**Kick-off: kinetic sound sculpture**

A sound artist needs a table-top sculpture for gallery shows. A pendulum swings under electric power. The piece counts its swings, shows the count and a random number on a small screen, and turns them into sound and blinking light. Visitors should see how it works, so nothing is to hide behind covers. We build two a year.

**What it must do**
- Swing freely, at least 50 mm each way at the tip and at least 70 full swings a minute.
- Start by itself when powered, and run unattended through an eight-hour gallery day.
- Show three points of red light at least 250 mm above the plinth.
- Let gallery staff set the volume by hand, without tools.
- Join the gallery's 2.4 GHz wireless network.

**What it must fit**
- Plinth space 200 x 200 mm and 420 mm high, with the power plug in but without its lead.
- No more than 700 g without the external supply.
- Supply: an external 12 V DC adapter, 1 A, with a 5.5 x 2.1 mm barrel plug. The piece may draw 8 W. No mains voltage inside.
- Plinths are uneven: it must stand level where the heights under it differ by 2 mm.

**Handling and surroundings**
- Indoors, at room temperature.
- Staff carry it by any leg or upright of its frame, so either must bear the whole weight.
- One person must be able to assemble and service it with hand tools.

**Who makes it**
An artist's model-making workshop. Two pieces a year pay for no moulds or dies, and one person does all the fitting.

---

**What the brief comes down to**

The loads are small. At 560 g the piece weighs 5.5 N, and the worst case is all of that on one leg or on the upright. The harder problem is a light pendulum that must swing freely, get its energy without drag and be counted without contact.

**1. Kick the pendulum, don't drive it**

Gravity's torque on the pendulum sets the scale. The brass rod weighs 9.7 g and acts 35 mm below the pivot; the tip magnet weighs 1.8 g and acts at 122 mm. Together that is 0.56 g·m x 9.81 = 5.5 mN·m, or 2.6 mN·m at 28 degrees.

A gearmotor on the pivot loses, because the friction of a small gearhead would swamp so small a torque and the swing would no longer be free. I use a 12 V holding electromagnet, 25 x 20 mm, under the plumb point, and a magnet on the rod's tip. The air gap is 4 mm (tip at 167 mm, coil face at 163 mm). No wire crosses the pivot.

A short kick gives an estimated 0.09 N on an arm of 128 mm, about 11 mN·m at most, and only near plumb. The coil therefore can't hold an angle; timed kicks build the swing up.

**2. Pendulum length sets the tempo**

The tip is 128 mm below the pivot, which gives a period of about 0.7 s, or 85 swings a minute. A longer pendulum would swing more slowly and raise the pivot, and the mast with it. A shorter one would need a wider angle for the same reach. At 128 mm, a 50 mm reach needs only 23 degrees.

**3. Dose the kicks, because the speaker is behind**

Swinging back, the rod meets the speaker's lower edge at 31.2 degrees, where the pendulum holds 5.5 x (1 - cos 31.2°) = 0.80 mJ. Kicks stop from 27 degrees, at 0.60 mJ. One more 1 ms kick adds an estimated 0.14 mJ. That makes 0.74 mJ, too near contact to trust an estimate: the kick must be measured, and the 27 degrees lowered if it gives more.

At rest, the coil's steel core holds the magnet, and a long full pulse would throw the rod too far. The start is therefore chopped, with its duty rising from 20 to at most 40 % until the swing sensor responds. Both doses need bench tests, and again whenever the gap is changed.

**4. A pivot between two plates**

A single upright plate would carry the pivot on one side only. Two plates 20 mm apart support it on both sides and let the rod swing between them.

- Two 683 ball bearings (3 x 7 x 3 mm) sit in clear cheeks inside the mast's arm.
- The cheeks are faced to 4.5 mm, because sheet thickness varies. Two dowels line them up, and an 11 mm spacer sets 0.2 mm of end play.
- The rod screws through a brass arbor, so one turn moves the tip 0.5 mm. A nut locks it.
- A Hall switch on the arm reads a small magnet on the rod above the pivot, over 150 mm from the coil.

**5. Three legs, and feet that slide**

Three feet can't rock. They stand on a 73 mm radius. Each foot is on a 4 mm brass rod that slides in its leg and is locked by an M2 screw, with 3 mm of adjustment either way. At 0.05 N·m the screw presses with 0.05 / (0.2 x 0.002) = 125 N. Friction on both sides of the rod then holds 2 x 0.2 x 125 = 50 N against 5.5 N.

**6. Acrylic plates in pairs**

Cast acrylic, 5 mm thick, makes the legs, hub and mast. The sheet parts weigh an estimated 250 g. In aluminium of the same thickness they would weigh 2.3 times as much, and the piece would reach about 885 g. Acrylic also leaves the aerial unscreened.

Each leg's fork slides onto a hub of two plates, and its jaw reaches 11 mm in under the hub. If the piece is carried level by one leg, with its centre of mass up to 15 mm beyond the axis, the jaw takes 5.5 x 39.5 / 14.4 = 15.1 N. That bends its 4.5 mm deep root at about 3 MPa over two plates. An aluminium cleat, drawn up by one M3 screw, holds each leg on.

The mast stands on the hub on two M2 screws from below. A deck, clamped to the hub by an M6 stud, sits in notches in both mast plates. It catches the mast if it lifts by 0.2 mm. The stud also carries the coil.

**7. Electronics on one leg, light and sound on the mast**

The rear leg carries the power socket, controller, driver board, lamp board and volume control. Three LEDs at its side feed 1.5 mm light fibres that end about 299 mm up. LEDs at the top would need four more wires up the mast.

The bare boards leave a hand little room on that leg. Its plate on the knob's side therefore runs on upward as a grip, 23 mm wide. 80 mm of it stands above the tied leads, which four fingers of 20 mm fill. It leans outward, which keeps it 22 mm clear of the plate behind the mast.

If the piece is carried level by the grip, with its centre of mass up to 15 mm off the axis, the plate is weakest beside its top window. Sideways bending gives 5.5 x 24.5 x 6 / (12 x 5²) = 2.7 MPa there, and lengthwise bending 5.5 x 88 / 21 / (4.9 x 5) = 0.9 MPa, together about 4 MPa. If this plate's jaw took the whole load alone, its root would see about 6 MPa.

The boxed speaker, 8 ohm and 3 W, sits on the back of the mast. The aerial stands on a bracket above it. The 0.96 inch display sits low on the front struts.

On the 5 V side, controller 1 W, amplifier 3 W, lamps, display and sensor add up to about 4.6 W. The coil at 40 % duty takes 0.4² x 4 = 0.64 W. The converter keeps the total under 8 W if it is at least 63 % efficient.

**8. Leads**

Most units have their lead soldered on at the bench and plug into the driver board; no two plugs there are alike. The speaker plugs into a lead from the amplifier, and the aerial's lead into the controller. The leads to the mast climb the rear leg in a tied bundle and part at the hub.

**Making, at two a year**

- Flat plates: laser-cut acrylic, 5 and 3 mm thick, and 2.5 mm for the hub's spacer. Windows and slots are drawn from the batch's measured thickness.
- Mast plates, cheeks, back plate, carrier cap and the leg spacers with tapped ends: milled acrylic, for edge holes, seats, counterbores or a fine slit.
- Cleats and aerial bracket: laser-cut and bent aluminium 5052, anodised.
- Pendulum rod: brass rod, cut and threaded.
- Foot rods, arbor, pillar and cheek spacer: turned brass. Feet and centre stud: turned stainless steel.
- Display bezel: printed PETG.
- Driver board: two-layer FR4.
- Bought: electromagnet, bearings, magnets, boards, display, speaker, aerial, fibres, connectors and fasteners.
- No solvent cement or thread locker touches the acrylic, which would craze. Epoxy, hot-melt and silicone do the gluing there; retaining compound, cured before any acrylic comes near, holds the bearings on the arbor.

**Assembly**

1. Bolt the hub plates onto their spacer.
2. Lay each leg up flat: plate, bolts, spacers, cleat, second plate, nuts. The rear leg starts from the plate with the grip. Slide in the foot rod and lock it.
3. Slide each leg onto the hub and draw its cleat up from above.
4. Bond the bearings to the arbor, and build the pendulum round it.
5. Close the pivot between its cheeks, then the mast round the pivot. Add speaker and sensor.
6. Screw the mast to the hub. Fit deck, stud, coil and aerial.
7. Fit the display, then the boards on the rear leg.
8. Thread the fibres, plug in and tie the leads, level the feet and set the air gap.

For service, the coil, deck and aerial come out of the finished mast, and the fibres pull out of the lamp stack.

**Check against the brief**

- Open to view: met, no covers over the works.
- Count, random number, sound and blinking: to be tested. Display, speaker and lamps are fitted, but the firmware is still to be written.
- Swing of 50 mm each way: to be tested. Kicks continue up to 27 degrees, which is 58 mm, but bearing and air losses aren't known.
- 70 swings a minute: met, about 85.
- Self-start and an eight-hour day: to be tested.
- Lights at 250 mm: height met, the lowest at about 294 mm; brightness at the fibres' ends to be tested.
- Volume by hand: met, by a 13 mm knob.
- 2.4 GHz network: aerial fitted, reception to be tested.
- Space: met, about 150 x 180 x 370 mm with the plug in, of 200 x 200 x 420 mm.
- Mass: met, about 560 g of 700 g.
- 12 V through a 5.5 x 2.1 mm socket, no mains inside: met.
- 8 W: to be tested. The sum above stays under it only if the converter is efficient enough.
- Levelling 2 mm: met, 3 mm either way.
- Carrying by leg or mast: strength met by calculation for a level lift, to be tested for a tilted one. Jaw about 3 MPa, or 6 MPa on one plate, grip about 4 MPa; a mast strut held 92 mm from the centre of mass 5.5 x 92 x 6 / (2 x 5 x 12²) = 2.1 MPa. Tripled for the 0.3 mm corners, and with up to 10 MPa from the leg bolts, that is at most 28 MPa against cast acrylic's 70 MPa or so. A single mast screw with 7.5 mm of thread, tightened to 125 N, would see (125 + 2 x 5.5) / (π x 2 x 7.5) = 2.9 MPa. Room for a hand on the rear leg: not shown, as the grip has no length to spare; staff must try it, and it must grow if it is tight. Lower down, the bare boards leave little.
- Assembly by one person with hand tools: to be tested on the first piece. Soldering, shrinking the sleeves and pressing in the cleats' nuts are bench work.
- No moulds or dies: met, as made parts are cut, turned, milled, bent or printed.
- Room temperature: met by acrylic, which softens near 100 °C; the driver board's own heat is to be measured.

**Weak spots still open**

- A hand that lets the pendulum go from more than 31 degrees forward can drive the rod into the speaker on the way back. There is no softer stop; one must be added before release.
- The legs' lower bolts draw across an open gap, so they may only be nipped up to 0.02 N·m. Spacer tubes in the gap would cure that, but aren't in the model yet.
- There is no switch. Pulling the plug stops the piece, and the pendulum coasts to rest. The gallery has still to be asked if that will do.

design.py (build123d, millimetres) builds the pieces and their assembly, and ends with product, the parts list, where each made piece names the folder of its shop programs. Its other words: bodies: what moves as one, the first standing still; joins: how the copies of a body hold; joints: a tree, each at 0 in the pose drawn; holds_by: the pair that keeps a setting, or hand, or load; cables: drawn only; order: each copy with the way it comes from, and how far; show: about six seconds of the product at work; in_place: wound, tied or threaded where it sits; yearly: how many are made in a year; spec: the ratings, loads, sizes and flows of such a product; drives: what moves each axis; tools: tool points with their payload. Part 1 of 3:

FILE: design.py
"""A kinetic sound sculpture. A coil kicks a brass pendulum that hangs in a leaning mast on a tripod."""
from math import atan2, cos, degrees, pi, radians, sin, tan

from build123d import *


# ---- Stock and standard holes
THICK, THIN = 5, 3  # cast acrylic sheet, 4.5 to 5.5 and 3 to 3.3; enter the batch's own thickness, and windows, slots, forks and the legs' gap follow
PLAY = 0.2  # of a tab in its window
PCB = 1.6
EDGE = 0.4  # chamfer of turned pieces
BLUNT = 0.4  # radius of the plates' points
M1_6, M2, M3, M4, M6 = 1.6, 2, 3, 4, 6  # on acrylic that is backed, M3 is tightened to 0.1 N m, finer screws to 0.05 and the centre nut to 1
CLEAR = {M1_6: 1.8, M2: 2.4, M3: 3.4, M6: 6.6}  # clearance holes
PITCH = {M1_6: 0.35, M2: 0.4, M3: 0.5, M4: 0.7, M6: 1}
NUT = {M2: (4, 1.6), M3: (5.5, 2.4), M6: (10, 5.2)}  # ISO 4032: across flats, height
NUT_H = NUT[M3][1]
PIN_PITCH, PIN = 2.54, 0.64  # header pins
# Male-female standoffs: thread, length, stud, depth of the female thread
DISPLAY_POST, DRIVER_POST, DECK_POST = (M2, 3, 3, 2.5), (M2, 5, 3, 3.5), (M3, 10, 6, 6.5)
CLINCH_D, CLINCH_H, CLINCH_HOLE, CLINCH_SHANK = 6.3, 1.5, 4.2, 0.9  # self-clinching nut M3

# ---- Hub
HUB_TOP, HUB_R = 127, 30  # a hexagon, to its corners
HUB_GAP = 2.5  # two nuts and a spacer lie in it
HUB_UPPER = HUB_TOP - THICK
HUB_LOWER = HUB_UPPER - HUB_GAP - THICK
HUB_BOLT_R = 21.5
LEG_ANGLES, GAP_NUT_ANGLES, LONG_BOLT_ANGLE = (0, 120, 240), (60, 300), 180  # the hub's six bolts
HUB_BOLTS = {a: (HUB_BOLT_R * cos(radians(a)), HUB_BOLT_R * sin(radians(a))) for a in (*LEG_ANGLES, LONG_BOLT_ANGLE, *GAP_NUT_ANGLES)}
HUB_SPACER_ARM = (25.5, 8)  # reach and width
HUB_WASHER_D, WASHER_D, WASHER_H = 19, 12, 1.6
MAST_GAP = 20
MAST_IN, MAST_OUT = MAST_GAP / 2, MAST_GAP / 2 + THICK

# ---- Legs, as (radius, height)
ELECTRIC_LEG = LEG_ANGLES[1]
LEG_W = 24  # over both plates, whatever the sheet; the controller's pin rows straddle it
LEG_GAP = LEG_W - 2 * THICK
LEG_IN, LEG_OUT = LEG_GAP / 2, LEG_W / 2  # a plate's two faces, from the leg's middle
FOOT_R, BLOCK_W = 73, 25
BLOCK_IN, BLOCK_OUT = FOOT_R - BLOCK_W / 2, FOOT_R + BLOCK_W / 2
TOE_Z, HEEL_Z, KNEE_Z, BLOCK_TOP = 24, 49, 80.5, 105.5
KNEE_R, DIP, DIP_R = 20, (57, 101.5), 4
GRIP, GRIP_R = [(110, 197), (86.5, 197)], 8  # the rear leg's grip ends here, well above the boards and the tied leads
THIGH_ANGLE = 35
PRONG_GAP, PRONG_L = 0.3, 2  # from the mast's plinth, and over the hub
LEG_TIP = (round((MAST_OUT + PRONG_GAP - LEG_IN * sin(radians(60))) / cos(radians(60)), 1), 131)
FORK_R = LEG_TIP[0] + PRONG_L
JAW, JAW_LEAD = (9.5, HUB_LOWER - 4.5), 0.6  # its tip lies far in under the hub, and keeps the leg from folding
ROOT_R = 0.3  # in the corners of forks and windows
SPACER_Z = [55 + 22.5 * k for k in range(3)]
TAB_W = 15
THIGH_WINDOW, KNEE_WINDOW, KNEE_WINDOW_W = (41, 103.5), (60.5, 89.5), 6
# The three lower bolts draw across the open gap: they are only nipped up, to 0.02 N m, which leaves under 10 MPa at the lowest window.
# The top one bears on the cleat and takes 0.05 N m. A drop of neutral-cure silicone locks each nut.
LEG_BOLTS = [(24.5, HUB_LOWER - 5), (80.5, 89.5), (65.5, 66), (80.5, 42)]
# A cleat on each leg's top bolt is screwed up against the hub
CLEAT_T, CLEAT_R, CLEAT_SPAN, CLEAT_H, CLEAT_CORNER = 1.5, 1.5, (16.5, 28.5), 8, 3.5
CLEAT_BEND = CLEAT_R + CLEAT_T
CLEAT_HOLE = 3.1  # a close fit on the top bolt, in cleat and leg plate
FOOT_ROD_D, FOOT_ROD_TOP, FOOT_ROD_THREAD = 4, 106.5, 6
FOOT_D, FOOT_H, FOOT_BOSS_D, FOOT_BOSS_TOP = 12.5, 2.5, 5.5, 8
FOOT_SLEEVE_TOP, SHRINK_WALL = 15, 0.4
RELIEF_W = 1  # of a thread's relief groove
BOARD_SCREW_Y, BOARD_SCREW_DEPTH = 4.2, 6.5  # tapped holes in the ends of two spacers
CLAMP_SCREW_L = 16

# ---- Mast, as (y, height)
HEIGHT, MAST_FOOT, FOOT_BAR = 370, 133, 7
MAST_FRONT, MAST_REAR, REAR_LEAN = -46, 31, 11
APEX_Y = MAST_REAR + (HEIGHT - MAST_FOOT) * tan(radians(REAR_LEAN))
FRONT_LEAN = degrees(atan2(APEX_Y - MAST_FRONT, HEIGHT - MAST_FOOT))
STRUT_W, PLINTH_W = 12, 30
MAST_SCREWS = [(s * (MAST_IN + MAST_OUT) / 2, 0) for s in (-1, 1)]  # up through the hub into the plinths
ARM_TOP, ARM_BOTTOM, NOSE_Y, CHIN_Y = 301, 289.5, -19.5, -3
THROAT_R, NAPE_R = 9, 5
SLIT_Z, SLIT_W = (333, 355), 1  # a hairline, as wide as the finest end mill
SILL_Z, DECK_L, DECK_SCREW = MAST_FOOT + FOOT_BAR, 30, (0, -9.5)
COIL_D, COIL_H, COIL_THREAD = 25, 20, 10
STUD_HEAD_H, STUD_STUB, STUD_SHANK, STUD_THREAD = 3, 7, 41, 16
DECK_SLEEVE_L = DECK_POST[1]
DECK_Z = HUB_TOP + DECK_SLEEVE_L
DECK_TOP = DECK_Z + THIN
COIL_Z = DECK_TOP + STUD_HEAD_H


def front_edge(z, inward=0):
    """The point at height z on the mast's front edge, or on a line so far inside it."""
    return MAST_FRONT + (z - MAST_FOOT) * tan(radians(FRONT_LEAN)) + inward / cos(radians(FRONT_LEAN)), z


def rear_edge(z, inward=0):
    """The point at height z on the mast's rear edge, or on a line so far inside it."""
    return MAST_REAR + (z - MAST_FOOT) * tan(radians(REAR_LEAN)) - inward / cos(radians(REAR_LEAN)), z


def spike_middle(z):
    return (front_edge(z)[0] + rear_edge(z)[0]) / 2, z


WINDOW_TOP = MAST_FOOT + (rear_edge(MAST_FOOT, STRUT_W)[0] - front_edge(MAST_FOOT, STRUT_W)[0]) / (tan(radians(FRONT_LEAN)) - tan(radians(REAR_LEAN)))
TIES = [front_edge(153, STRUT_W / 2), front_edge(264, STRUT_W / 2), rear_edge(247.5, STRUT_W / 2)]
BLADE_TIE, TOP_TIE = rear_edge(143.5, STRUT_W / 2), spike_middle(324.5)

# ---- Pivot and pendulum; the pendulum's heights count from the pivot
PIVOT_Z, SWING, SWING_DRAWN = 295, 30, 28
ARM_TIE = (18, PIVOT_Z)
CHEEK_SCREWS = [(-11, 298.5), (9, 298.5), (9, 292)]
CHEEK_REAR, CHEEK_NOSE = 27.5, (-17, 296)
CHEEK_T = 4.5  # faced to size, so that the pivot's fits don't depend on the sheet
CHEEK_IN = MAST_IN - CHEEK_T
CHEEK_SPACER = (3.2, 6, 2 * CHEEK_IN)  # bore, outside, length; on the arm tie, it sets the end play
DOWELS, DOWEL_D, DOWEL_L, DOWEL_HOLE = [(12.5, 292.5), (24.5, 297.5)], 2, 18, 2.02  # through both cheeks, they line up the seats
BEARING_BORE, BEARING_D, BEARING_W = 3, 7, 3  # 683 ZZ
BEARING_SEAT, SEAT_LEAD = 7.02, 0.3  # a slip fit: pressing would craze the acrylic
SEAT_RELIEF = 5.2  # the seat's floor touches the outer ring only
END_PLAY = 0.2
BEARING_X = CHEEK_IN - END_PLAY / 2
JOURNAL_D = 2.98  # room for retaining compound; a press fit would bind so small a bearing
ARBOR_D, ARBOR_HOLE, ARBOR_SHOULDER_D = 7.9, 8.1, 4.2
ROD_D, ROD_TOP, ROD_END, ROD_THREADS, ROD_CHAMFER = 3, 46, -116, (56, 5), 0.3
CARRIER_W = 3 * THIN
CARRIER_TOP, CARRIER_WAIST, CORE_TIP, CARRIER_TIP = (7, 16), (10, 2), (3.2, -17), (1.2, -22)
CARRIER_SCREW_Y, CARRIER_SCREW_Z = 4, (12.5, -7.5)  # M1.6, tapped through the clear plate
CAP_H, ROD_SLOT = 7, 3.1
CAP_BORE_D, CAP_BORE_DEPTH = 3.4, 1  # sinks the screws' heads, so that they pass the cheek
MAGNET_D, TIP_L, TRIGGER_L, TRIGGER_Z = 5, 12, 4, 26.5

# ---- Blade and light fibres
BLADE_GAP, BLADE_HEEL, BLADE_STEP, BLADE_TIP, BLADE_TAB_W = 6, (50.5, 130), (40, 135.5), (84, 366), 7.5
BLADE_SLOT, BLADE_SLOT_W = ((50, 157), (60.5, 230)), 2.2
FIBRE_D, FIBRE_HOLE = 1.5, 1.6
TAG_AT, TAG_SIZE, TAG_PITCH, TAG_LEAN = (71.8, 299), (5.5, 19), 5.5, 10
COMB_SIZE, COMB_PITCH = (15, 4.5), 5
LAMP_R, LAMP_Z, LAMP_PITCH, LAMP_SCREW_Z = 75, 83, 6, 10.5  # the stack of plates that aims three LEDs into the fibres
LAMP_SIZE, LAMP_TENON, LAMP_PLATES = (9, 26), 10, 4
LAMP_HOLES, LAMP_SCREWS = [(0, k * LAMP_PITCH) for k in (-1, 0, 1)], [(0, s * LAMP_SCREW_Z) for s in (-1, 1)]
LAMP_STEP = THIN + NUT[M2][1]
LAMP_L = LAMP_PLATES * LAMP_STEP - NUT[M2][1]
LED_HOLE, LED_LEAD = 3.1, 3
SIDE_PLATE = [(56, 63), (60, 45), (77, 38), (84.5, 38), (84.5, 46), (79, 47), (79, 85.6), (84.5, 85.6), (84.5, 96.5), (55.5, 96.5)]

# ---- Display, speaker, aerial, sensor
DISPLAY_UP, DISPLAY_PLATE_W = 17.5, 32  # its middle, along the front struts
DISPLAY_SIZE, DISPLAY_HOLES, DISPLAY_PCB = (27.5, 28), (23.5, 23.5), 1.2  # the stock 0.96 inch OLED module
DISPLAY_PINS_UP, DISPLAY_PIN_L = 12, 8
PLATE_SCREW_UP, PLATE_SCREW_DEPTH = 3.5, 6  # the plate's own screws, behind the module and clear of the lowest front tie
STUD_NOTCH = (0.6, 3)  # in the struts, behind the standoffs' studs
BEZEL_W, BEZEL_T, BEZEL_WINDOW, BEZEL_WINDOW_UP = 30.5, 1.2, (25.5, 18), -0.5
BEZEL_FOOT_D, BEZEL_FOOT_H, BEZEL_RIB = 4.2, 1.6, 1.7
SPEAKER_Z, SPEAKER_FLANGE, SPEAKER_BOX, SPEAKER_HOLES = 253, (30, 69, 2.5), (29, 51, 14.5), (21, 63)
TAPE_X, TAPE_SIZE, TAPE_ARCH = 5, (14, 19, 0.3), 1.2  # holds the sensor lead on the speaker's back
SPEAKER_PLUG_Z, SPEAKER_PLUG = 178, (3.8, 5.5, 22)  # JST RCY pair
AERIAL_Y, SHELF_Z, KNUCKLE_Z, AERIAL_LEAN = 57, 298, 312, 13  # the paddle lifts off its socket in front of the top tie
PADDLE = (13, 4, 55)
SMA_D, SMA_HOLE, SMA_HEX, SMA_L = 6.35, 6.5, 8, 9  # SMA bulkhead jack, 1/4-36
BRACKET_T, BRACKET_R, BRACKET_W, SHELF_L = 2, 2, 10, 16
PILLAR_D, PILLAR_L, PILLAR_THREAD = 5, MAST_GAP - BRACKET_T, 8
SENSOR_SIZE, SENSOR_X = (14.5, 19), MAST_OUT - 3.7  # its angled pins lie on the arm's outer face

# ---- Electronics on the rear leg
CONTROLLER_SIZE, CONTROLLER_Z, CONTROLLER_ROWS, CONTROLLER_PINS = (28.5, 52), 70.5, 25.4, 15
CONTROLLER_PIN_Z, CONTROLLER_HOLE = 67.3, (11.6, 94)
BACK_W, BACK_Z, BACK_EAR_Z = 22.5, (26.5, 98), 87.5
USB_NOTCH = (13, 3)  # the controller's USB socket points up; room for a plug's body
INSERT_D, INSERT_L, INSERT_WALL = 3, 3, 2.2  # heat-set inserts M2 x 3
JACK_Z, JACK_D, JACK_L = 36.5, 8, 12  # barrel socket 5.5 x 2.1, M8 x 0.75
DRIVER_SIZE, DRIVER_Z = (24, 28), 60.5
DRIVER_HOLE, DRIVER_CORNER = 2.2, 1
# Plug series: pitch, what the body is longer than its pins' span, width, height of the header and with its plug
PH, PICOBLADE = (2, 3.9, 4.5, 6, 8), (1.25, 3, 3.2, 4.2, 5.7)  # JST PH, Molex PicoBlade
DRIVER_PLUGS = {  # series, poles, place and turn; no two are alike
    "Supply": (PH, 2, (0, -10.8), 0), "Coil": (PICOBLADE, 2, (0.9, 6.6), 0), "Logic": (PICOBLADE, 8, (9.4, 6.5), 90),
    "Sensor": (PICOBLADE, 3, (-4.5, 11.3), 0), "Display": (PICOBLADE, 4, (3, 11.3), 0), "Lamp": (PICOBLADE, 6, (9.4, -5.5), 90),
    "Amplifier": (PICOBLADE, 5, (-6.5, 6.6), 0)}
BLINKER_AT, BLINKER_SIZE, TONGUE_SIZE, PAD_T = (70, 54), (18.5, 17.5), (8.5, 12), 1
BLINKER_PADS = {**{f"P{k}": (BLINKER_SIZE[0] / 2 - 1.5, (k - 2.5) * PIN_PITCH) for k in range(6)},
                **{name: (k * PIN_PITCH, 1.4 - BLINKER_SIZE[1] / 2) for k, name in enumerate(("VIN", "GND", "5V"))}}
POT_ALONG, POT_UNDER = 11.5, 10.2  # the volume control, from the leg's jaw; the amplifier's solder side clears the leg
POT_BUSH_D, POT_BUSH_L, POT_SHAFT_D, POT_SHAFT_L, POT_AXIS = 7, 5, 6, 16, 6.5
POT_EAR = 6.5  # of the bracket, under the control's axis
AMP_SIZE, AMP_HEAD, SOLDER_H = (29, 20), 6, 1
KNOB_D, KNOB_L, KNOB_Z, KNOB_TURN = 13, 15, 5.5, 127
BUNDLE_D, POWER_D, CORE_D, COAX_D = 6.5, 1, 0.8, 1.2

BASE = (Align.CENTER, Align.CENTER, Align.MIN)
HANGING = (Align.CENTER, Align.CENTER, Align.MAX)
THIGH = Vector(cos(radians(THIGH_ANGLE)), -sin(radians(THIGH_ANGLE)))  # down the leg's sloping arm
UNDER_THIGH = Vector(THIGH.Y, -THIGH.X)
CROTCH = Vector(BLOCK_IN, KNEE_Z) - THIGH * ((KNEE_Z - JAW[1]) / THIGH.Y)  # where the arm's underside meets the jaw
POT_AT = CROTCH + THIGH * POT_ALONG + UNDER_THIGH * POT_UNDER
STRUT_FACE = Plane((0, MAST_FRONT, MAST_FOOT), (1, 0, 0), (0, -cos(radians(FRONT_LEAN)), sin(radians(FRONT_LEAN))))
FRONT_EDGE = Pos(MAST_FRONT, MAST_FOOT) * Rot(0, 0, -FRONT_LEAN)  # in a mast plate; y runs up the edge
DISPLAY_SCREWS = [(sx * DISPLAY_HOLES[0] / 2, sy * DISPLAY_HOLES[1] / 2) for sx in (-1, 1) for sy in (-1, 1)]
PLATE_SCREWS = [(sx * (MAST_IN + MAST_OUT) / 2, sy * PLATE_SCREW_UP) for sx in (-1, 1) for sy in (-1, 1)]
DRIVER_SCREWS = [(s * BOARD_SCREW_Y, SPACER_Z[0] - DRIVER_Z) for s in (-1, 1)]


def round_corners(sketch, radius, *points):
    fillet([sketch.vertices().sort_by_distance((*p, 0))[0] for p in points], radius)


def both_sides(points):
    """An outline from its right half."""
    return [*points, *[(-x, y) for x, y in reversed(points)]]


def through(d, *points):
    with Locations(*points):
        Hole(d / 2)


# ---------------------------------------------------------------- Tripod

def leg_side(*grip):
    """Its jaw lies against the hub's underside, and the root of its fork against the ends of the hub's slots."""
    toe, knee, shoulder, crotch = (BLOCK_OUT, TOE_Z), (BLOCK_IN, KNEE_Z), (BLOCK_IN + 1.5, BLOCK_TOP), (CROTCH.X, CROTCH.Y)
    prong, roots, jaw_tip = (LEG_TIP[0], HUB_TOP + PLAY), [(FORK_R, HUB_TOP + PLAY), (FORK_R, HUB_LOWER)], (JAW[0], HUB_LOWER)
    with BuildPart() as plate:
        with BuildSketch() as outline:
            Polygon(toe, (BLOCK_OUT, BLOCK_TOP), *grip, shoulder, DIP, LEG_TIP, prong, *roots, jaw_tip, JAW, crotch, knee, (BLOCK_IN, HEEL_Z), align=None)
            round_corners(outline, KNEE_R, knee)
            round_corners(outline, DIP_R, shoulder, DIP, crotch)
            round_corners(outline, BLUNT, toe, prong)
            round_corners(outline, JAW_LEAD, jaw_tip)
            if grip:
                round_corners(outline, GRIP_R, *grip)
            with Locations(*roots):  # reliefs for the hub's edges
                Circle(ROOT_R, mode=Mode.SUBTRACT)
            with Locations(*[(FOOT_R, z) for z in SPACER_Z]):
                RectangleRounded(TAB_W + PLAY, THICK + PLAY, ROOT_R, mode=Mode.SUBTRACT)
            with Locations(THIGH_WINDOW):
                Rectangle(TAB_W, THICK, rotation=-THIGH_ANGLE, mode=Mode.SUBTRACT)
            with Locations(KNEE_WINDOW):
                Rectangle(KNEE_WINDOW_W, KNEE_WINDOW_W, rotation=-THIGH_ANGLE, mode=Mode.SUBTRACT)
        extrude(amount=THICK)
        through(CLEAT_HOLE, LEG_BOLTS[0])
        through(CLEAR[M3], *LEG_BOLTS[1:])
    return plate.part


def make_leg_plate():
    return leg_side()


def make_grip_plate():
    """The rear leg's plate on the knob's side: it runs on upward as a grip, clear of the boards."""
    return leg_side(*GRIP)


def short_ear():
    """A cleat's ear below its bend, as (radius, height)."""
    (inner, outer), top, bottom = CLEAT_SPAN, HUB_LOWER - CLEAT_BEND, HUB_LOWER - CLEAT_H
    corners = (inner, bottom + CLEAT_CORNER), (inner + CLEAT_CORNER, bottom), (outer, bottom)
    with BuildSketch() as ear:
        Polygon((outer, top), (inner, top), *corners, align=None)
        round_corners(ear, 1, *corners)
    return ear.sketch


def long_ear():
    """The ear that carries the volume control."""
    (inner, outer), top, bottom = CLEAT_SPAN, HUB_LOWER - CLEAT_BEND, POT_AT.Y - POT_EAR
    corners = (inner, bottom), (outer, bottom)
    with BuildSketch() as ear:
        Polygon((outer, top), (inner, top), *corners, align=None)
        round_corners(ear, 4, *corners)
        with Locations(POT_AT):
            Circle((POT_BUSH_D + PLAY) / 2, mode=Mode.SUBTRACT)
    return ear.sketch


def cleat(left_ear):
    """A channel that fills the leg's gap; its web lies against the hub and carries a clinch nut."""
    with BuildPart() as channel:
        with BuildSketch(Plane.YZ.offset(CLEAT_SPAN[0])):
            with Locations((0, HUB_LOWER - CLEAT_H)):
                RectangleRounded(LEG_GAP, 2 * CLEAT_H, CLEAT_BEND)
                RectangleRounded(LEG_GAP - 2 * CLEAT_T, 2 * (CLEAT_H - CLEAT_T), CLEAT_R, mode=Mode.SUBTRACT)
            with Locations((0, HUB_LOWER - CLEAT_BEND / 2)):
                Rectangle(LEG_GAP, CLEAT_BEND, mode=Mode.INTERSECT)
        extrude(amount=CLEAT_SPAN[1] - CLEAT_SPAN[0])
        for ear, y in ((left_ear, LEG_IN), (short_ear(), CLEAT_T - LEG_IN)):
            extrude(Plane.XZ.offset(-y) * ear, amount=CLEAT_T, dir=(0, -1, 0))
        with Locations((HUB_BOLT_R, 0, HUB_LOWER)):
            Hole(CLINCH_HOLE / 2, CLEAT_T)
        with Locations(Plane.XZ):
            through(CLEAT_HOLE, LEG_BOLTS[0])
    return channel.part


def make_leg_cleat():
    return cleat(short_ear())


def make_amplifier_bracket():
    """The rear leg's cleat: the volume control, and with it the amplifier, hangs on its long ear."""
    return cleat(long_ear())


def spacer_outline():
    with BuildSketch() as outline:
        Rectangle(BLOCK_W, LEG_GAP)
        Rectangle(TAB_W, 2 * LEG_OUT)
        round_corners(outline, 0.6, *[(sx * TAB_W / 2, sy * LEG_OUT) for sx in (-1, 1) for sy in (-1, 1)])  # lead-ins
        Circle((FOOT_ROD_D + PLAY) / 2, mode=Mode.SUBTRACT)
    return outline.sketch


def make_leg_spacer():
    with BuildPart() as spacer:
        extrude(spacer_outline(), amount=THICK)
    return spacer.part


def make_clamp_spacer():
    """The middle spacer: a screw from its inner end locks the foot rod."""
    with BuildPart() as spacer:
        extrude(spacer_outline(), amount=THICK)
        with Locations(Pos(0, 0, THICK / 2) * Rot(0, -90, 0)):
            Cylinder(M2 / 2, BLOCK_W / 2, align=BASE, mode=Mode.SUBTRACT)
    return spacer.part


def make_board_spacer():
    """The rear leg's middle and bottom spacers: clamp spacers, also tapped at both ends for the back plate and the driver board."""
    with BuildPart() as spacer:
        add(make_clamp_spacer())
        with Locations(*[Pos(sx * BLOCK_W / 2, sy * BOARD_SCREW_Y, THICK / 2) * Rot(0, sx * 90, 0) for sx in (-1, 1) for sy in (-1, 1)]):
            Cylinder(M2 / 2, BOARD_SCREW_DEPTH, align=HANGING, mode=Mode.SUBTRACT)
    return spacer.part


def make_foot_rod():
    """Its shoulder lies at z = 0."""
    with BuildPart() as rod:
        Cylinder(FOOT_ROD_D / 2, FOOT_ROD_TOP - FOOT_BOSS_TOP, align=BASE)
        Cylinder(M3 / 2, FOOT_ROD_THREAD, align=HANGING)
        ends = rod.edges().filter_by(GeomType.CIRCLE).sort_by(Axis.Z)
        chamfer([ends[0], ends[-1]], EDGE)
        with BuildSketch():  # thread relief
            Circle(M3 / 2)
            Circle(M3 / 2 - 0.7 * PITCH[M3], mode=Mode.SUBTRACT)
        extrude(amount=-RELIEF_W, mode=Mode.SUBTRACT)
    return rod.part


def make_foot():
    with BuildPart() as foot:
        Cylinder(FOOT_D / 2, FOOT_H, align=BASE)
        chamfer(foot.edges().filter_by(GeomType.CIRCLE), EDGE)
        Cylinder(FOOT_BOSS_D / 2, FOOT_BOSS_TOP, align=BASE)
        chamfer(foot.edges().filter_by(GeomType.CIRCLE).sort_by(Axis.Z)[-1], EDGE)
        Hole(M3 / 2)
    return foot.part


def make_hub_plate():
    flat = HUB_R * cos(radians(30))
    slots = [s * (LEG_IN + LEG_OUT) / 2 for s in (-1, 1)]
    mouths = [(Rot(0, 0, a) * Pos(flat, y + s * (THICK + PLAY) / 2)).position for a in LEG_ANGLES for y in slots for s in (-1, 1)]
    with BuildPart() as plate:
        with BuildSketch() as outline:
            RegularPolygon(HUB_R, 6, rotation=30)
            with PolarLocations(0, len(LEG_ANGLES)), Locations(*[(FORK_R, y) for y in slots]):
                Rectangle(HUB_R, THICK + PLAY, align=(Align.MIN, Align.CENTER), mode=Mode.SUBTRACT)
            round_corners(outline, 0.6, *[(p.X, p.Y) for p in mouths])  # lead-ins
            Circle(CLEAR[M6] / 2, mode=Mode.SUBTRACT)
        extrude(amount=THICK)
        through(CLEAR[M3], *HUB_BOLTS.values())
        through(CLEAR[M2], *MAST_SCREWS)
        through(M3, DECK_SCREW)
    return plate.part


def make_hub_spacer():
    """The gap nuts clock it by its flats, and it backs every screw that draws the hub together."""
    backed = (*LEG_ANGLES, LONG_BOLT_ANGLE)
    with BuildPart() as spacer:
        with BuildSketch() as outline:
            RegularPolygon(HUB_BOLT_R - NUT[M3][0] / 2 - PLAY, 6, major_radius=False, rotation=30)
            for angle in backed:
                Rectangle(*HUB_SPACER_ARM, rotation=angle, align=(Align.MIN, Align.CENTER))
            fillet(outline.vertices(), 1)
        extrude(amount=HUB_GAP)
        through(CLEAR[M6], (0, 0))
        through(CLEAR[M3], DECK_SCREW, *[HUB_BOLTS[a] for a in backed])
        through(CLEAR[M2], *MAST_SCREWS)
    return spacer.part


def make_hub_washer():
    with BuildPart() as washer:
        with BuildSketch():
            Circle(HUB_WASHER_D / 2)
            Circle(CLEAR[M6] / 2, mode=Mode.SUBTRACT)
        extrude(amount=THIN)
    return washer.part


# ---------------------------------------------------------------- Mast

def make_mast_plate():
    throat, nape = front_edge(ARM_BOTTOM), front_edge(ARM_TOP)
    with BuildPart() as plate:
        with BuildSketch() as outline:
            Polygon(front_edge(MAST_FOOT), rear_edge(MAST_FOOT), (APEX_Y, HEIGHT), (APEX_Y - 2 * BLUNT, HEIGHT), nape, (NOSE_Y, ARM_TOP), (CHIN_Y, ARM_BOTTOM),
                    throat, align=None)
            round_corners(outline, BLUNT, (NOSE_Y, ARM_TOP))
            round_corners(outline, THROAT_R, throat)
            round_corners(outline, NAPE_R, nape)
            with Locations((0, HUB_TOP)):  # the plinth stands on the hub, between the tips of the legs
                Rectangle(PLINTH_W, MAST_FOOT - HUB_TOP, align=(Align.CENTER, Align.MIN))
            Polygon(front_edge(SILL_Z, STRUT_W), rear_edge(SILL_Z, STRUT_W), rear_edge(WINDOW_TOP, STRUT_W), align=None, mode=Mode.SUBTRACT)
            with Locations((0, SILL_Z)):
                Rectangle(TAB_W + PLAY, 2 * (SILL_Z - DECK_Z + PLAY), mode=Mode.SUBTRACT)
            with Locations(*[FRONT_EDGE * Pos(0, DISPLAY_UP + s * DISPLAY_HOLES[1] / 2) for s in (-1, 1)]):
                Rectangle(2 * STUD_NOTCH[0], STUD_NOTCH[1], mode=Mode.SUBTRACT)
        extrude(amount=THICK)
        with BuildSketch():  # the slit in the spike
            SlotArc(Edge.make_line(*[spike_middle(z) for z in SLIT_Z]), SLIT_W)
        extrude(amount=THICK, mode=Mode.SUBTRACT)
        through(CLEAR[M3], *TIES, BLADE_TIE, TOP_TIE, ARM_TIE)
        through(CLEAR[M2], *CHEEK_SCREWS)
        with Locations(*display_taps()):
            Cylinder(M2 / 2, PLATE_SCREW_DEPTH, align=HANGING, mode=Mode.SUBTRACT)
        with Locations(Pos(0, HUB_TOP, THICK / 2) * Rot(-90, 0, 0)):  # tapped right through the plinth
            Cylinder(M2 / 2, DECK_SLEEVE_L, align=BASE, mode=Mode.SUBTRACT)
    return plate.part


def display_taps():
    """The display plate's two tapped holes in a mast plate's front edge, z pointing out of the edge."""
    return [FRONT_EDGE * Pos(0, DISPLAY_UP + s * PLATE_SCREW_UP, THICK / 2) * Rot(0, -90, 0) for s in (-1, 1)]


def make_deck():
    with BuildPart() as deck:
        with BuildSketch() as outline:
            Rectangle(MAST_GAP, DECK_L)
            Rectangle(2 * MAST_OUT, TAB_W)
            round_corners(outline, 0.6, *[(sx * MAST_OUT, sy * TAB_W / 2) for sx in (-1, 1) for sy in (-1, 1)])  # lead-ins
            Circle(CLEAR[M6] / 2, mode=Mode.SUBTRACT)
        extrude(amount=THIN)
        through(CLEAR[M3], DECK_SCREW)
    return deck.part


def make_centre_stud():
    """Clamps deck, sleeve and hub, and carries the coil. The head's underside lies at z = 0."""
    with BuildPart() as stud:
        with BuildSketch():
            RegularPolygon(NUT[M6][0] / 2, 6, major_radius=False)
        extrude(amount=STUD_HEAD_H)
        Cylinder(M6 / 2, STUD_SHANK, align=HANGING)
        with Locations((0, 0, STUD_HEAD_H)):  # M4, as in the back of a P25/20 electromagnet
            Cylinder(M4 / 2, STUD_STUB, align=BASE)
        for d, end in ((M6, 0), (M4, -1)):
            chamfer(stud.edges().filter_by(GeomType.CIRCLE).sort_by(Axis.Z)[end], 0.7 * PITCH[d])
        for d, z in ((M4, STUD_HEAD_H), (M6, STUD_THREAD - STUD_SHANK)):  # thread reliefs
            with BuildSketch(Plane.XY.offset(z)):
                Circle(d / 2)
                Circle(d / 2 - 0.7 * PITCH[d], mode=Mode.SUBTRACT)
            extrude(amount=2 * RELIEF_W, mode=Mode.SUBTRACT)
    return stud.part


def make_pillar():
    with BuildPart() as pillar:
        Cylinder(PILLAR_D / 2, PILLAR_L, align=BASE)
        chamfer(pillar.edges().filter_by(GeomType.CIRCLE), EDGE)
        Hole((M3 - PITCH[M3]) / 2)
        with Locations((0, 0, 0), (0, 0, PILLAR_L - PILLAR_THREAD)):
            Cylinder(M3 / 2, PILLAR_THREAD, align=BASE, mode=Mode.SUBTRACT)
    return pillar.part


def make_aerial_bracket():
    """An angle on the top tie; its shelf takes the aerial's socket."""
    bend = SHELF_Z + BRACKET_T + BRACKET_R
    with BuildPart() as bracket:
        with BuildSketch():
            with BuildLine():
                Polyline((TOP_TIE[0] - BRACKET_W / 2, TOP_TIE[1]), (AERIAL_Y - BRACKET_W / 2, bend + THICK), (AERIAL_Y - BRACKET_W / 2, bend),
                         (AERIAL_Y + BRACKET_W / 2, bend), (AERIAL_Y + BRACKET_W / 2, bend + THICK), (TOP_TIE[0] + BRACKET_W / 2, TOP_TIE[1]))
                ThreePointArc((TOP_TIE[0] + BRACKET_W / 2, TOP_TIE[1]), (TOP_TIE[0], TOP_TIE[1] + BRACKET_W / 2), (TOP_TIE[0] - BRACKET_W / 2, TOP_TIE[1]))
            make_face()
        extrude(amount=BRACKET_T)
        revolve(bracket.faces().sort_by(Axis.Y)[0], Axis((0, bend, BRACKET_T + BRACKET_R), (-1, 0, 0)), 90)
        extrude(bracket.faces().sort_by(Axis.Z)[-1], amount=SHELF_L - BRACKET_T - BRACKET_R)
        through(CLEAR[M3], TOP_TIE)
        with Locations(Pos(AERIAL_Y, SHELF_Z, MAST_IN) * Rot(-90, 0, 0)):
            Cylinder(SMA_HOLE / 2, BRACKET_T, align=BASE, mode=Mode.SUBTRACT)
    return bracket.part


def make_display_plate():
    with BuildPart() as plate:
        with BuildSketch():
            RectangleRounded(DISPLAY_PLATE_W, DISPLAY_PLATE_W, 1)
            with Locations((0, DISPLAY_PINS_UP)):  # for the display's pins and lead
                Rectangle(12, 4, mode=Mode.SUBTRACT)
        extrude(amount=THIN)
        through(M2, *DISPLAY_SCREWS)
        through(CLEAR[M2], *PLATE_SCREWS)
    return plate.part


def make_display_bezel():
    """Four feet and a rib down each side stand on the module, at z = 0, and keep it off the glass."""
    with BuildPart() as bezel:
        with BuildSketch():
            RectangleRounded(BEZEL_W, BEZEL_W, 1)
            with Locations((0, BEZEL_WINDOW_UP)):
                RectangleRounded(*BEZEL_WINDOW, 0.5, mode=Mode.SUBTRACT)
        extrude(amount=BEZEL_FOOT_H + BEZEL_T)
        Box(BEZEL_W - 2 * BEZEL_RIB, BEZEL_W, BEZEL_FOOT_H, align=BASE, mode=Mode.SUBTRACT)
        with Locations(*DISPLAY_SCREWS):
            Cylinder(BEZEL_FOOT_D / 2, BEZEL_FOOT_H + BEZEL_T, align=BASE)
        through(CLEAR[M2], *DISPLAY_SCREWS)
    return bezel.part


# ---------------------------------------------------------------- Pivot and pendulum

def cheek(tie_hole):
    """Its outer face lies at z = 0; the bearing's seat is sunk from the inner one."""
    boss = ARM_TOP - PIVOT_Z
    corners = (CHEEK_REAR, PIVOT_Z - boss), (CHEEK_REAR, ARM_TOP), (CHEEK_NOSE[0], ARM_TOP), CHEEK_NOSE
    with BuildPart() as plate:
        with BuildSketch() as outline:
            with BuildLine():
                Polyline((0, PIVOT_Z - boss), *corners, (-boss, PIVOT_Z))
                CenterArc((0, PIVOT_Z), boss, 180, 90)
            make_face()
            round_corners(outline, 2.2, *corners, (-boss, PIVOT_Z))
        extrude(amount=CHEEK_T)
        with Locations((0, PIVOT_Z, CHEEK_T)):
            CounterBoreHole(SEAT_RELIEF / 2, BEARING_SEAT / 2, BEARING_W)
        chamfer(plate.faces().sort_by(Axis.Z)[-1].inner_wires().edges(), SEAT_LEAD)
        through(DOWEL_HOLE, *DOWELS)
        through(M2, *CHEEK_SCREWS)
        through(tie_hole, ARM_TIE)
    return plate.part


def make_cheek():
    return cheek(CLEAR[M3])


def make_tapped_cheek():
    """The right cheek. The arm tie screws into it, and draws both cheeks onto their spacer."""
    with BuildPart() as plate:
        add(cheek(M3))
        mirror(about=Plane.YZ, mode=Mode.REPLACE)
    return plate.part


def make_cheek_spacer():
    bore, outside, length = CHEEK_SPACER
    with BuildPart() as spacer:
        Cylinder(outside / 2, length, align=BASE)
        chamfer(spacer.edges().filter_by(GeomType.CIRCLE), EDGE)
        Hole(bore / 2)
    return spacer.part


def make_arbor():
    """The pivot. The rod screws through it, which sets the air gap."""
    with BuildPart() as arbor:
        Cylinder(ARBOR_D / 2, CARRIER_W)
        chamfer(arbor.edges().filter_by(GeomType.CIRCLE), EDGE)
        Cylinder(ARBOR_SHOULDER_D / 2, 2 * BEARING_X)
        Cylinder(JOURNAL_D / 2, 2 * (BEARING_X + BEARING_W))
        ends = arbor.edges().filter_by(GeomType.CIRCLE).sort_by(Axis.Z)
        chamfer([ends[0], ends[-1]], EDGE)
        with Locations(Rot(90, 0, 0)):
            Cylinder(M3 / 2, 2 * ARBOR_D, mode=Mode.SUBTRACT)
    return arbor.part


def make_pendulum_rod():
    with BuildPart() as rod:
        with Locations((0, 0, ROD_END)):
            Cylinder(ROD_D / 2, ROD_TOP - ROD_END, align=BASE)
        chamfer(rod.edges().filter_by(GeomType.CIRCLE), ROD_CHAMFER)
    return rod.part


def make_carrier_plate():
    corners = both_sides([CARRIER_TIP, CARRIER_WAIST, CARRIER_TOP])
    with BuildPart() as plate:
        with BuildSketch() as outline:
            Polygon(*corners, align=None)
            round_corners(outline, 1, *corners)
            Circle(ARBOR_HOLE / 2, mode=Mode.SUBTRACT)
        extrude(amount=THIN)
        through(M1_6, *[(s * CARRIER_SCREW_Y, z) for s in (-1, 1) for z in CARRIER_SCREW_Z])
    return plate.part


def make_carrier_core():
    """One of the two black halves that lie either side of the rod."""
    with BuildPart() as core:
        with BuildSketch():
            Polygon((ROD_SLOT / 2, CORE_TIP[1]), CORE_TIP, CARRIER_WAIST, CARRIER_TOP, (ROD_SLOT / 2, CARRIER_TOP[1]), align=None)
            Circle(ARBOR_HOLE / 2, mode=Mode.SUBTRACT)
        extrude(amount=THIN)
        through(CLEAR[M1_6], *[(CARRIER_SCREW_Y, z) for z in CARRIER_SCREW_Z])
    return core.part


def make_carrier_cap():
    with BuildPart() as cap:
        with BuildSketch():
            with Locations((0, CARRIER_TOP[1] - CAP_H / 2)):
                RectangleRounded(2 * CARRIER_TOP[0], CAP_H, 1)
        extrude(amount=THIN)
        with Locations(*[(s * CARRIER_SCREW_Y, CARRIER_SCREW_Z[0], THIN) for s in (-1, 1)]):
            CounterBoreHole(CLEAR[M1_6] / 2, CAP_BORE_D / 2, CAP_BORE_DEPTH)
    return cap.part


# ---------------------------------------------------------------- Blade and light fibres

TAG_HOLES = [(TAG_AT[0] + k * TAG_PITCH * sin(radians(TAG_LEAN)), TAG_AT[1] + k * TAG_PITCH * cos(radians(TAG_LEAN))) for k in (-1, 0, 1)]


def make_blade():
    half = BLADE_TAB_W / 2
    (low_y, low_z), (top_y, top_z) = BLADE_TIE, TOP_TIE
    roots = [rear_edge(z, -BLADE_GAP) for z in (top_z + half, top_z - half, low_z + half)] + [(BLADE_STEP[0], low_z - half)]
    ends = [(top_y - 4.5, top_z + half), (top_y - 4.5, top_z - half), (low_y - 4.5, low_z + half), (low_y - 4.5, low_z - half)]
    with BuildPart() as blade:
        with BuildSketch() as outline:
            Polygon(BLADE_HEEL, BLADE_TIP, (BLADE_TIP[0] - 1.5, BLADE_TIP[1]), roots[0], *ends[:2], *roots[1:3], *ends[2:], roots[3], BLADE_STEP, align=None)
            round_corners(outline, 2, *roots)
            round_corners(outline, 1, *ends, BLADE_STEP)
            SlotArc(Edge.make_line(*BLADE_SLOT), BLADE_SLOT_W, mode=Mode.SUBTRACT)
        extrude(amount=THIN)
        through(CLEAR[M3], BLADE_TIE, TOP_TIE)
        through(FIBRE_HOLE, *TAG_HOLES)
    return blade.part


def make_fibre_tag():
    with BuildPart() as tag:
        with BuildSketch():
            Rectangle(*TAG_SIZE)
        extrude(amount=THIN)
        with GridLocations(0, TAG_PITCH, 1, 3):
            Hole(FIBRE_HOLE / 2)
    return tag.part


def make_fibre_comb():
    with BuildPart() as comb:
        with BuildSketch():
            RectangleRounded(*COMB_SIZE, 1)
        extrude(amount=THIN)
        with GridLocations(COMB_PITCH, 0, 3, 1):
            Hole(FIBRE_HOLE / 2)
    return comb.part


def lamp_plate(hole):
    with BuildPart() as plate:
        with BuildSketch():
            RectangleRounded(*LAMP_SIZE, 1)
            with Locations((LAMP_SIZE[0] / 2, 0)):  # the tenon
                Rectangle(2 * THIN, LAMP_TENON)
        extrude(amount=THIN)
        through(hole, *LAMP_HOLES)
        through(CLEAR[M2], *LAMP_SCREWS)
    return plate.part


def make_fibre_plate():
    return lamp_plate(FIBRE_HOLE)


def make_led_plate():
    return lamp_plate(LED_HOLE)


# ---------------------------------------------------------------- Carriers of the electronics

def make_side_plate():
    """Carries the lamp stack and the blinker on two of the rear leg's bolts and a screw of its own."""
    with BuildPart() as plate:
        with BuildSketch() as outline:
            Polygon(*SIDE_PLATE, align=None)
            round_corners(outline, 1.5, *SIDE_PLATE)
            with Locations((LAMP_R - LAMP_L / 2, LAMP_Z)):
                Rectangle(LAMP_L + PLAY, LAMP_TENON + PLAY, mode=Mode.SUBTRACT)
        extrude(amount=THIN)
        through(CLEAR[M3], *LEG_BOLTS[1:])
    return plate.part


BACK_SCREWS = [(s * BOARD_SCREW_Y, z) for z in SPACER_Z[:2] for s in (-1, 1)]
CONTROLLER_SCREWS = [(s * CONTROLLER_HOLE[0], CONTROLLER_HOLE[1]) for s in (-1, 1)]
COUNTERBORE_D, COUNTERBORE_DEPTH = 4.4, 1.7  # sinks the screws' heads under the controller


def make_back_plate():
    """Closes the rear leg's end, and carries the controller and the power socket."""
    ear = CONTROLLER_HOLE[0] + INSERT_D / 2 + INSERT_WALL
    corners = both_sides([(BACK_W / 2, BACK_Z[0]), (BACK_W / 2, BACK_EAR_Z), (ear, BACK_EAR_Z + 2), (ear, BACK_Z[1]),
                          (USB_NOTCH[0] / 2, BACK_Z[1]), (USB_NOTCH[0] / 2, BACK_Z[1] - USB_NOTCH[1])])
    with BuildPart() as plate:
        with BuildSketch() as outline:
            Polygon(*corners, align=None)
            round_corners(outline, 1.2, *corners)
            with Locations((0, JACK_Z)):
                Circle((JACK_D + PLAY) / 2, mode=Mode.SUBTRACT)
        extrude(amount=THIN)
        through(INSERT_D, *CONTROLLER_SCREWS)
        with Locations(*[(x, y, THIN) for x, y in BACK_SCREWS]):
            CounterBoreHole(CLEAR[M2] / 2, COUNTERBORE_D / 2, COUNTERBORE_DEPTH)
    return plate.part


def make_driver_board():
    """Fuse, reverse diode, reservoir, 5 V converter, the coil's switch, the sensor's divider and a plug for each lead."""
    with BuildPart() as board:
        with BuildSketch():
            RectangleRounded(*DRIVER_SIZE, DRIVER_CORNER)
        extrude(amount=PCB)
        through(DRIVER_HOLE, *DRIVER_SCREWS)
    return board.part


# ---------------------------------------------------------------- Standard parts

def make_pan_screw(d, length):
    head_d, head_h = {M1_6: (3.2, 1.3), M2: (4, 1.6), M3: (5.6, 2.4)}[d]
    with BuildPart() as screw:
        Cylinder(head_d / 2, head_h, align=BASE)
        fillet(screw.edges().sort_by(Axis.Z)[-1], 0.6 * head_h)
        Cylinder(d / 2, length, align=HANGING)
        chamfer(screw.edges().sort_by(Axis.Z)[0], 0.12 * d)
        with Locations((0, 0, head_h)):  # cross recess
            for angle in (0, 90):
                Box(0.9 * d, 0.2 * d, 0.55 * head_h, rotation=(0, 0, angle), align=HANGING, mode=Mode.SUBTRACT)
    return screw.part


def make_cap_screw(length):
    with BuildPart() as screw:
        Cylinder(3.8 / 2, M2, align=BASE)
        Cylinder(M2 / 2, length, align=HANGING)
        ends = screw.edges().sort_by(Axis.Z)
        chamfer([ends[0], ends[-1]], 0.2)
        with BuildSketch(Plane.XY.offset(M2)):
            RegularPolygon(1.5 / 2, 6, major_radius=False)
        extrude(amount=-1.1, mode=Mode.SUBTRACT)
    return screw.part


def make_nut(d, flats=None, height=None):
    flats, height = (flats, height) if flats else NUT[d]
    with BuildPart() as nut:
        Cylinder(0.58 * flats, height, align=BASE)
        chamfer(nut.edges().filter_by(GeomType.CIRCLE), 0.07 * flats)
        with BuildSketch():
            RegularPolygon(flats / 2, 6, major_radius=False)
        extrude(amount=height, mode=Mode.INTERSECT)
        Hole(d / 2)
    return nut.part


def make_clinch_nut():
    with BuildPart() as nut:
        Cylinder(CLINCH_D / 2, CLINCH_H, align=BASE)
        Cylinder(CLINCH_HOLE / 2, CLINCH_SHANK, align=HANGING)
        Hole(M3 / 2)
    return nut.part


def make_standoff(d, length, stud, depth):
    """It seats on z = 0, and its stud points down."""
    with BuildPart() as standoff:
        add(make_nut(d, NUT[d][0], length))
        with Locations((0, 0, length - depth)):
            Cylinder(d / 2, length - depth + stud, align=HANGING)
        chamfer(standoff.edges().sort_by(Axis.Z)[0], 0.6 * PITCH[d])
    return standoff.part


def make_dowel():
    with BuildPart() as dowel:
        Cylinder(DOWEL_D / 2, DOWEL_L, align=BASE)
        chamfer(dowel.edges().filter_by(GeomType.CIRCLE), 0.2)
    return dowel.part


def make_threaded_rod(length):
    with BuildPart() as rod:
        Cylinder(M3 / 2, length, align=HANGING)
        chamfer(rod.edges().filter_by(GeomType.CIRCLE), 0.35)
    return rod.part


def make_ring(bore, outside, length):
    with BuildPart() as ring:
        Cylinder(outside / 2, length, align=BASE)
        Hole(bore / 2)
    return ring.part


def make_insert():
    with BuildPart() as insert:
        Cylinder(INSERT_D / 2, INSERT_L, align=HANGING)
        Hole(M2 / 2)
    return insert.part


def make_magnet(length):
    with BuildPart() as magnet:
        Cylinder(MAGNET_D / 2, length, align=BASE)
        chamfer(magnet.edges().filter_by(GeomType.CIRCLE), 0.2)
    return magnet.part


def make_sleeve(*inside):
    """Heat-shrink tube as it has shrunk onto the (radius, height) points."""
    with BuildPart() as sleeve:
        with BuildSketch(Plane.XZ):
            Polygon(*inside, *[(r + SHRINK_WALL, z) for r, z in reversed(inside)], align=None)
        revolve(axis=Axis.Z)
    return sleeve.part


def make_cable_tie():
    with BuildPart() as tie:
        Cylinder(BUNDLE_D / 2 + 0.8, 2.5)
        with Locations((BUNDLE_D / 2 + 1.8, 0, 0)):
            Box(3.6, 4.6, 4.4)
            Box(1.2, 4.6, 2.6, mode=Mode.SUBTRACT)
        Hole(BUNDLE_D / 2)
    return tie.part


def make_lead_tape():
    """Stuck to z = 0, it arches over a lead that runs along y."""
    width, length, thickness = TAPE_SIZE
    with BuildPart() as tape:
        with BuildSketch(Plane.XZ):
            SlotOverall(4 * TAPE_ARCH + 2 * thickness, 2 * (TAPE_ARCH + thickness), rotation=90)
            Rectangle(width, 2 * thickness)
            SlotOverall(4 * TAPE_ARCH, 2 * TAPE_ARCH, rotation=90, mode=Mode.SUBTRACT)
            Rectangle(width, width, align=(Align.CENTER, Align.MIN), mode=Mode.INTERSECT)
        extrude(amount=length / 2, both=True)
    return tape.part


# ---------------------------------------------------------------- Bought units

def make_electromagnet():
    with BuildPart() as coil:
        Cylinder(COIL_D / 2, COIL_H, align=BASE)
        chamfer(coil.edges().filter_by(GeomType.CIRCLE), 0.4)
        with BuildSketch(Plane.XY.offset(COIL_H)):  # the potted winding, between cup and pole
            Circle(10.5)
            Circle(5, mode=Mode.SUBTRACT)
        extrude(amount=-0.6, mode=Mode.SUBTRACT)
        Cylinder(M4 / 2, COIL_THREAD, align=BASE, mode=Mode.SUBTRACT)
    return coil.part


def pin_row(count, y, z, length):
    """Header pins along x, from z downward."""
    with Locations((0, y, z)), GridLocations(PIN_PITCH, 0, count, 1):
        Box(PIN, PIN, length, align=HANGING)


def make_display():
    with BuildPart() as display:
        with BuildSketch():
            RectangleRounded(*DISPLAY_SIZE, 1.5)
        extrude(amount=DISPLAY_PCB)
        through(2.2, *DISPLAY_SCREWS)
        with Locations((0, DISPLAY_PINS_UP, 0)):
            Box(4 * PIN_PITCH, PIN_PITCH, 2.5, align=HANGING)
        pin_row(4, DISPLAY_PINS_UP, DISPLAY_PCB + 0.8, DISPLAY_PCB + 0.8 + DISPLAY_PIN_L)
        with Locations((0, -11.3, DISPLAY_PCB)):  # the glass's flat cable
            Box(12, 4.6, 0.6, align=BASE)
    return display.part


def make_display_glass():
    with BuildPart() as glass:
        Box(26.7, 18, 0.8, align=BASE)
        with Locations((0, 1.5, 0.8)):
            Box(26.7, 15, 0.7, align=BASE)
    return glass.part


def make_sensor_board():
    """The Hall switch module; x runs along its lower edge, y upward."""
    w, h = SENSOR_SIZE
    with BuildPart() as board:
        Box(w, h, PCB, align=(Align.CENTER, Align.MIN, Align.MIN))
        through(3.4, (-4.3, h - 2.8), (4.3, h - 2.8))
        with Locations((0, 9)), GridLocations(PIN_PITCH, 3.4, 3, 2):  # spare pads
            Hole(0.5)
        with Locations((0, PIN_PITCH / 2, PCB)):  # the header's bar
            Box(3 * PIN_PITCH, PIN_PITCH, 2, align=BASE)
        with Locations((-5.5, 9, PCB)), GridLocations(0, 4, 1, 2):  # lamp and resistor
            Box(1.3, 2.2, 0.7, align=BASE)
        with Locations(Pos(0, h + 1.7, -1.6) * Rot(-40, 0, 0)):  # the chip, bent over towards the magnet
            Box(4, 3.4, 1.5)
        with Locations((0, h + 0.5, 0.4)):
            Box(3.4, 1, 2.4)
    return board.part

def make_sensor_pins():
    """The module's angled header, which lies against the arm, and the chip's leads."""
    face, h = MAST_OUT - SENSOR_X, SENSOR_SIZE[1]
    with BuildPart() as pins:
        with GridLocations(PIN_PITCH, 0, 3, 1):
            with Locations((0, PIN_PITCH + PIN, face)):
                Box(PIN, 9, PIN, align=(Align.CENTER, Align.MAX, Align.MIN))
            with Locations((0, PIN_PITCH + PIN / 2, PCB)):
                Box(PIN, PIN, face - PCB, align=BASE)
        with Locations((0, h - 3.5, PCB)), GridLocations(PIN_PITCH / 2, 0, 3, 1):
            Box(0.4, 9, 0.4, align=BASE)
    return pins.part


def make_speaker():
    """Its flange's face lies at z = 0, the box behind it."""
    with BuildPart() as speaker:
        with BuildSketch():
            RectangleRounded(*SPEAKER_FLANGE[:2], 1.5)
        extrude(amount=SPEAKER_FLANGE[2])
        with BuildSketch():
            RectangleRounded(*SPEAKER_BOX[:2], 2)
        extrude(amount=SPEAKER_BOX[2])
        fillet(speaker.faces().sort_by(Axis.Z)[-1].edges(), 1)
        with BuildSketch():
            RectangleRounded(14, SPEAKER_FLANGE[1] - 5, 2)
        extrude(amount=9.5)
        with GridLocations(*SPEAKER_HOLES, 2, 2):
            Hole(1.5)
        for k in range(3):  # the oval cone
            with BuildSketch():
                SlotOverall(40 - 6 * k, 22 - 6 * k, rotation=90)
            extrude(amount=1 + k, mode=Mode.SUBTRACT)
    return speaker.part


def make_aerial():
    """z = 0 is the top of the shelf. The coupling nut turns on the stem, so the paddle stays still while it is undone."""
    knuckle, (w, t, length) = KNUCKLE_Z - SHELF_Z - BRACKET_T, PADDLE
    with BuildPart() as aerial:
        with Locations((0, 0, 2.5)):
            add(make_nut(SMA_D, SMA_HEX, 6))
        with Locations((0, 0, 8)):
            Cylinder(3.5, knuckle - 9, align=BASE)
        with Locations(Pos(0, 0, knuckle) * Rot(0, 90, 0)):
            Cylinder(3.6, 7)
        with BuildSketch(Plane(Pos(0, 0, knuckle) * Rot(90 + AERIAL_LEAN, 0, 0))) as paddle:
            Polygon(*both_sides([(3, 0), (w / 2, 9), (w / 2, length)]), align=None)
            round_corners(paddle, 3, (-w / 2, length), (w / 2, length))
        blade = extrude(amount=t / 2, both=True, mode=Mode.PRIVATE)
        add(blade.fillet(0.8, [e for f in blade.faces().sort_by(SortBy.AREA)[-2:] for e in f.edges()]))
    return aerial.part


def make_aerial_socket():
    with BuildPart() as socket:
        Cylinder(SMA_D / 2, SMA_L, align=BASE)
        with BuildSketch():
            RegularPolygon(SMA_HEX / 2, 6, major_radius=False)
        extrude(amount=-2)
        Cylinder(1.4, 8, align=HANGING)
    return socket.part


def make_controller():
    """The board's underside lies at z = 0; y runs up the leg, towards the USB socket."""
    with BuildPart() as board:
        with BuildSketch():
            RectangleRounded(*CONTROLLER_SIZE, 2)
        extrude(amount=PCB)
        with GridLocations(2 * CONTROLLER_HOLE[0], 2 * (CONTROLLER_HOLE[1] - CONTROLLER_Z), 2, 2):
            Hole(CLEAR[M2] / 2)
        with Locations((0, CONTROLLER_PIN_Z - CONTROLLER_Z, 0)), GridLocations(CONTROLLER_ROWS, 0, 2, 1):
            Box(PIN_PITCH, CONTROLLER_PINS * PIN_PITCH, 2.5, align=HANGING)
        for x, y, size in ((-3.5, 13, (5, 5, 0.9)), (4.5, 8, (6.5, 3.5, 1.6)), (-7.5, 23.5, (3, 4, 1.8)), (7.5, 23.5, (3, 4, 1.8))):  # chips and buttons
            with Locations((x, y, PCB)):
                Box(*size, align=BASE)
    return board.part


def make_controller_metal():
    """Its two pin rows, the radio's screening can and the USB socket."""
    with BuildPart() as metal:
        with Locations((0, CONTROLLER_PIN_Z - CONTROLLER_Z, 0)), GridLocations(CONTROLLER_ROWS, PIN_PITCH, 2, CONTROLLER_PINS):
            with Locations((0, 0, -2.5)):
                Box(PIN, PIN, 5.5, align=HANGING)
            with Locations((0, 0, PCB)):
                Box(PIN, PIN, 1.2, align=BASE)
        with Locations((0, -12, PCB)):
            Box(16, 17.5, 3, align=BASE)
        with Locations((0, 23.5, PCB)):
            Box(7.5, 5.5, 2.6, align=BASE)
    return metal.part


def make_blinker():
    with BuildPart() as board:
        with BuildSketch():
            RectangleRounded(*BLINKER_SIZE, 1)
            with Locations((-(BLINKER_SIZE[0] + TONGUE_SIZE[0]) / 2, 0)):
                Rectangle(*TONGUE_SIZE)
        extrude(amount=PCB)
        with Locations((-(BLINKER_SIZE[0] + TONGUE_SIZE[0]) / 2, 0, PCB)), GridLocations(0, 2.6, 1, 4):  # USB contacts
            Box(7, 1.5, 0.2, align=BASE)
        through(1, *BLINKER_PADS.values())
        for x, y, size in ((0, 4.8, (5.2, 5.2, 1.8)), (-2, -3, (6, 6.5, 2.3)), (4, 0, (1.2, 2, 0.7)), (3, -5, (2, 1.2, 0.7)), (-7, 4, (1.6, 3.4, 1))):  # chips and lamps
            with Locations((x, y, PCB)):
                Box(*size, align=BASE)
    return board.part


def make_foam_pad():
    with BuildPart() as pad:
        Box(14, 14, PAD_T, align=BASE)
    return pad.part


def make_led():
    with BuildPart() as led:
        Cylinder(1.5, 5.2, align=BASE)
        fillet(led.edges().sort_by(Axis.Z)[-1], 1.4)
        Cylinder(1.9, 1, align=BASE)
        with GridLocations(PIN_PITCH, 0, 2, 1):
            Box(0.5, 0.5, LED_LEAD, align=HANGING)
    return led.part


def make_resistor():
    with BuildPart() as resistor:
        Cylinder(0.95, 3.4)
        fillet(resistor.edges().filter_by(GeomType.CIRCLE), 0.4)
        Box(0.5, 0.5, 5.4)
    return resistor.part


def make_amplifier():
    """z is the volume control's axis, and z = 0 its mounting face."""
    with BuildPart() as board:
        with Locations((AMP_HEAD, POT_AXIS, 0)):
            Box(AMP_SIZE[0], PCB, AMP_SIZE[1], align=(Align.MAX, Align.MIN, Align.MAX))
        for x, z, size in ((-13, -8, (10, 1.6, 4)), (-9, -16, (3.4, 2, 1.8)), (-16, -2.5, (3.4, 2, 1.8))):  # chip and capacitors
            with Locations((x, POT_AXIS, z)):
                Box(*size, align=(Align.CENTER, Align.MAX, Align.CENTER))
        with Locations(Pos(0, POT_AXIS + PCB, -9) * Rot(-90, 0, 0)), GridLocations(PIN_PITCH, 4, 3, 3):  # the control's soldered pins
            Cone(0.8, 0.3, SOLDER_H, align=BASE)
    return board.part


def make_potentiometer():
    with BuildPart() as pot:
        with Locations((0, POT_AXIS, 0)):
            Box(9.5, 11.3, 15, align=(Align.CENTER, Align.MAX, Align.MAX))
        Cylinder(POT_BUSH_D / 2, POT_BUSH_L, align=BASE)
        Cylinder(POT_SHAFT_D / 2 + 0.04, POT_BUSH_L, align=BASE, mode=Mode.SUBTRACT)
    return pot.part


def make_potentiometer_shaft():
    with BuildPart() as shaft:
        Cylinder(POT_SHAFT_D / 2, POT_SHAFT_L, align=BASE)
        chamfer(shaft.edges().sort_by(Axis.Z)[-1], 0.4)
        with Locations((0, POT_SHAFT_D / 4, KNOB_Z + 3)):  # the D flat
            Box(POT_SHAFT_D, POT_SHAFT_D, POT_SHAFT_L, align=(Align.CENTER, Align.MIN, Align.MIN), mode=Mode.SUBTRACT)
    return shaft.part


def make_knob():
    """Its mark points along y; the bore fits a 6 mm D shaft."""
    with BuildPart() as knob:
        Cylinder(KNOB_D / 2, KNOB_L, align=BASE)
        chamfer(knob.edges().sort_by(Axis.Z)[-1], 0.6)
        Cylinder(POT_SHAFT_D / 2, POT_SHAFT_L - KNOB_Z, align=BASE, mode=Mode.SUBTRACT)
        with Locations((0, POT_SHAFT_D / 4, 3)):
            Box(POT_SHAFT_D, POT_SHAFT_D / 3, POT_SHAFT_L - KNOB_Z - 3, align=(Align.CENTER, Align.MIN, Align.MIN))
        with Locations((0, KNOB_D / 3, KNOB_L)):
            Box(0.6, KNOB_D / 3, 0.3, align=HANGING, mode=Mode.SUBTRACT)
    return knob.part


def make_power_socket():
    with BuildPart() as socket:
        Cylinder(5, 2, align=BASE)
        Cylinder(JACK_D / 2, JACK_L - 3, align=HANGING)
        with GridLocations(5, 0, 2, 1):  # solder tags
            Box(0.5, 2.5, JACK_L, align=HANGING)
        with Locations((0, 0, 2)):
            Cylinder(5.5 / 2, 9.5, align=HANGING, mode=Mode.SUBTRACT)
    return socket.part


PLUG_L = 22


def make_power_plug():
    with BuildPart() as plug:
        with BuildSketch(Plane.XZ):
            Polygon((0, -9), (2.75, -9), (2.75, 0), (4.5, 0), (4.5, 13), (3, PLUG_L), (0, PLUG_L), align=None)
            with Locations((4.6, 17.5)), GridLocations(0, 2.6, 1, 3):  # ribs of the strain relief
                Rectangle(3.6, 0.9, mode=Mode.SUBTRACT)
        revolve(axis=Axis.Z)
    return plug.part
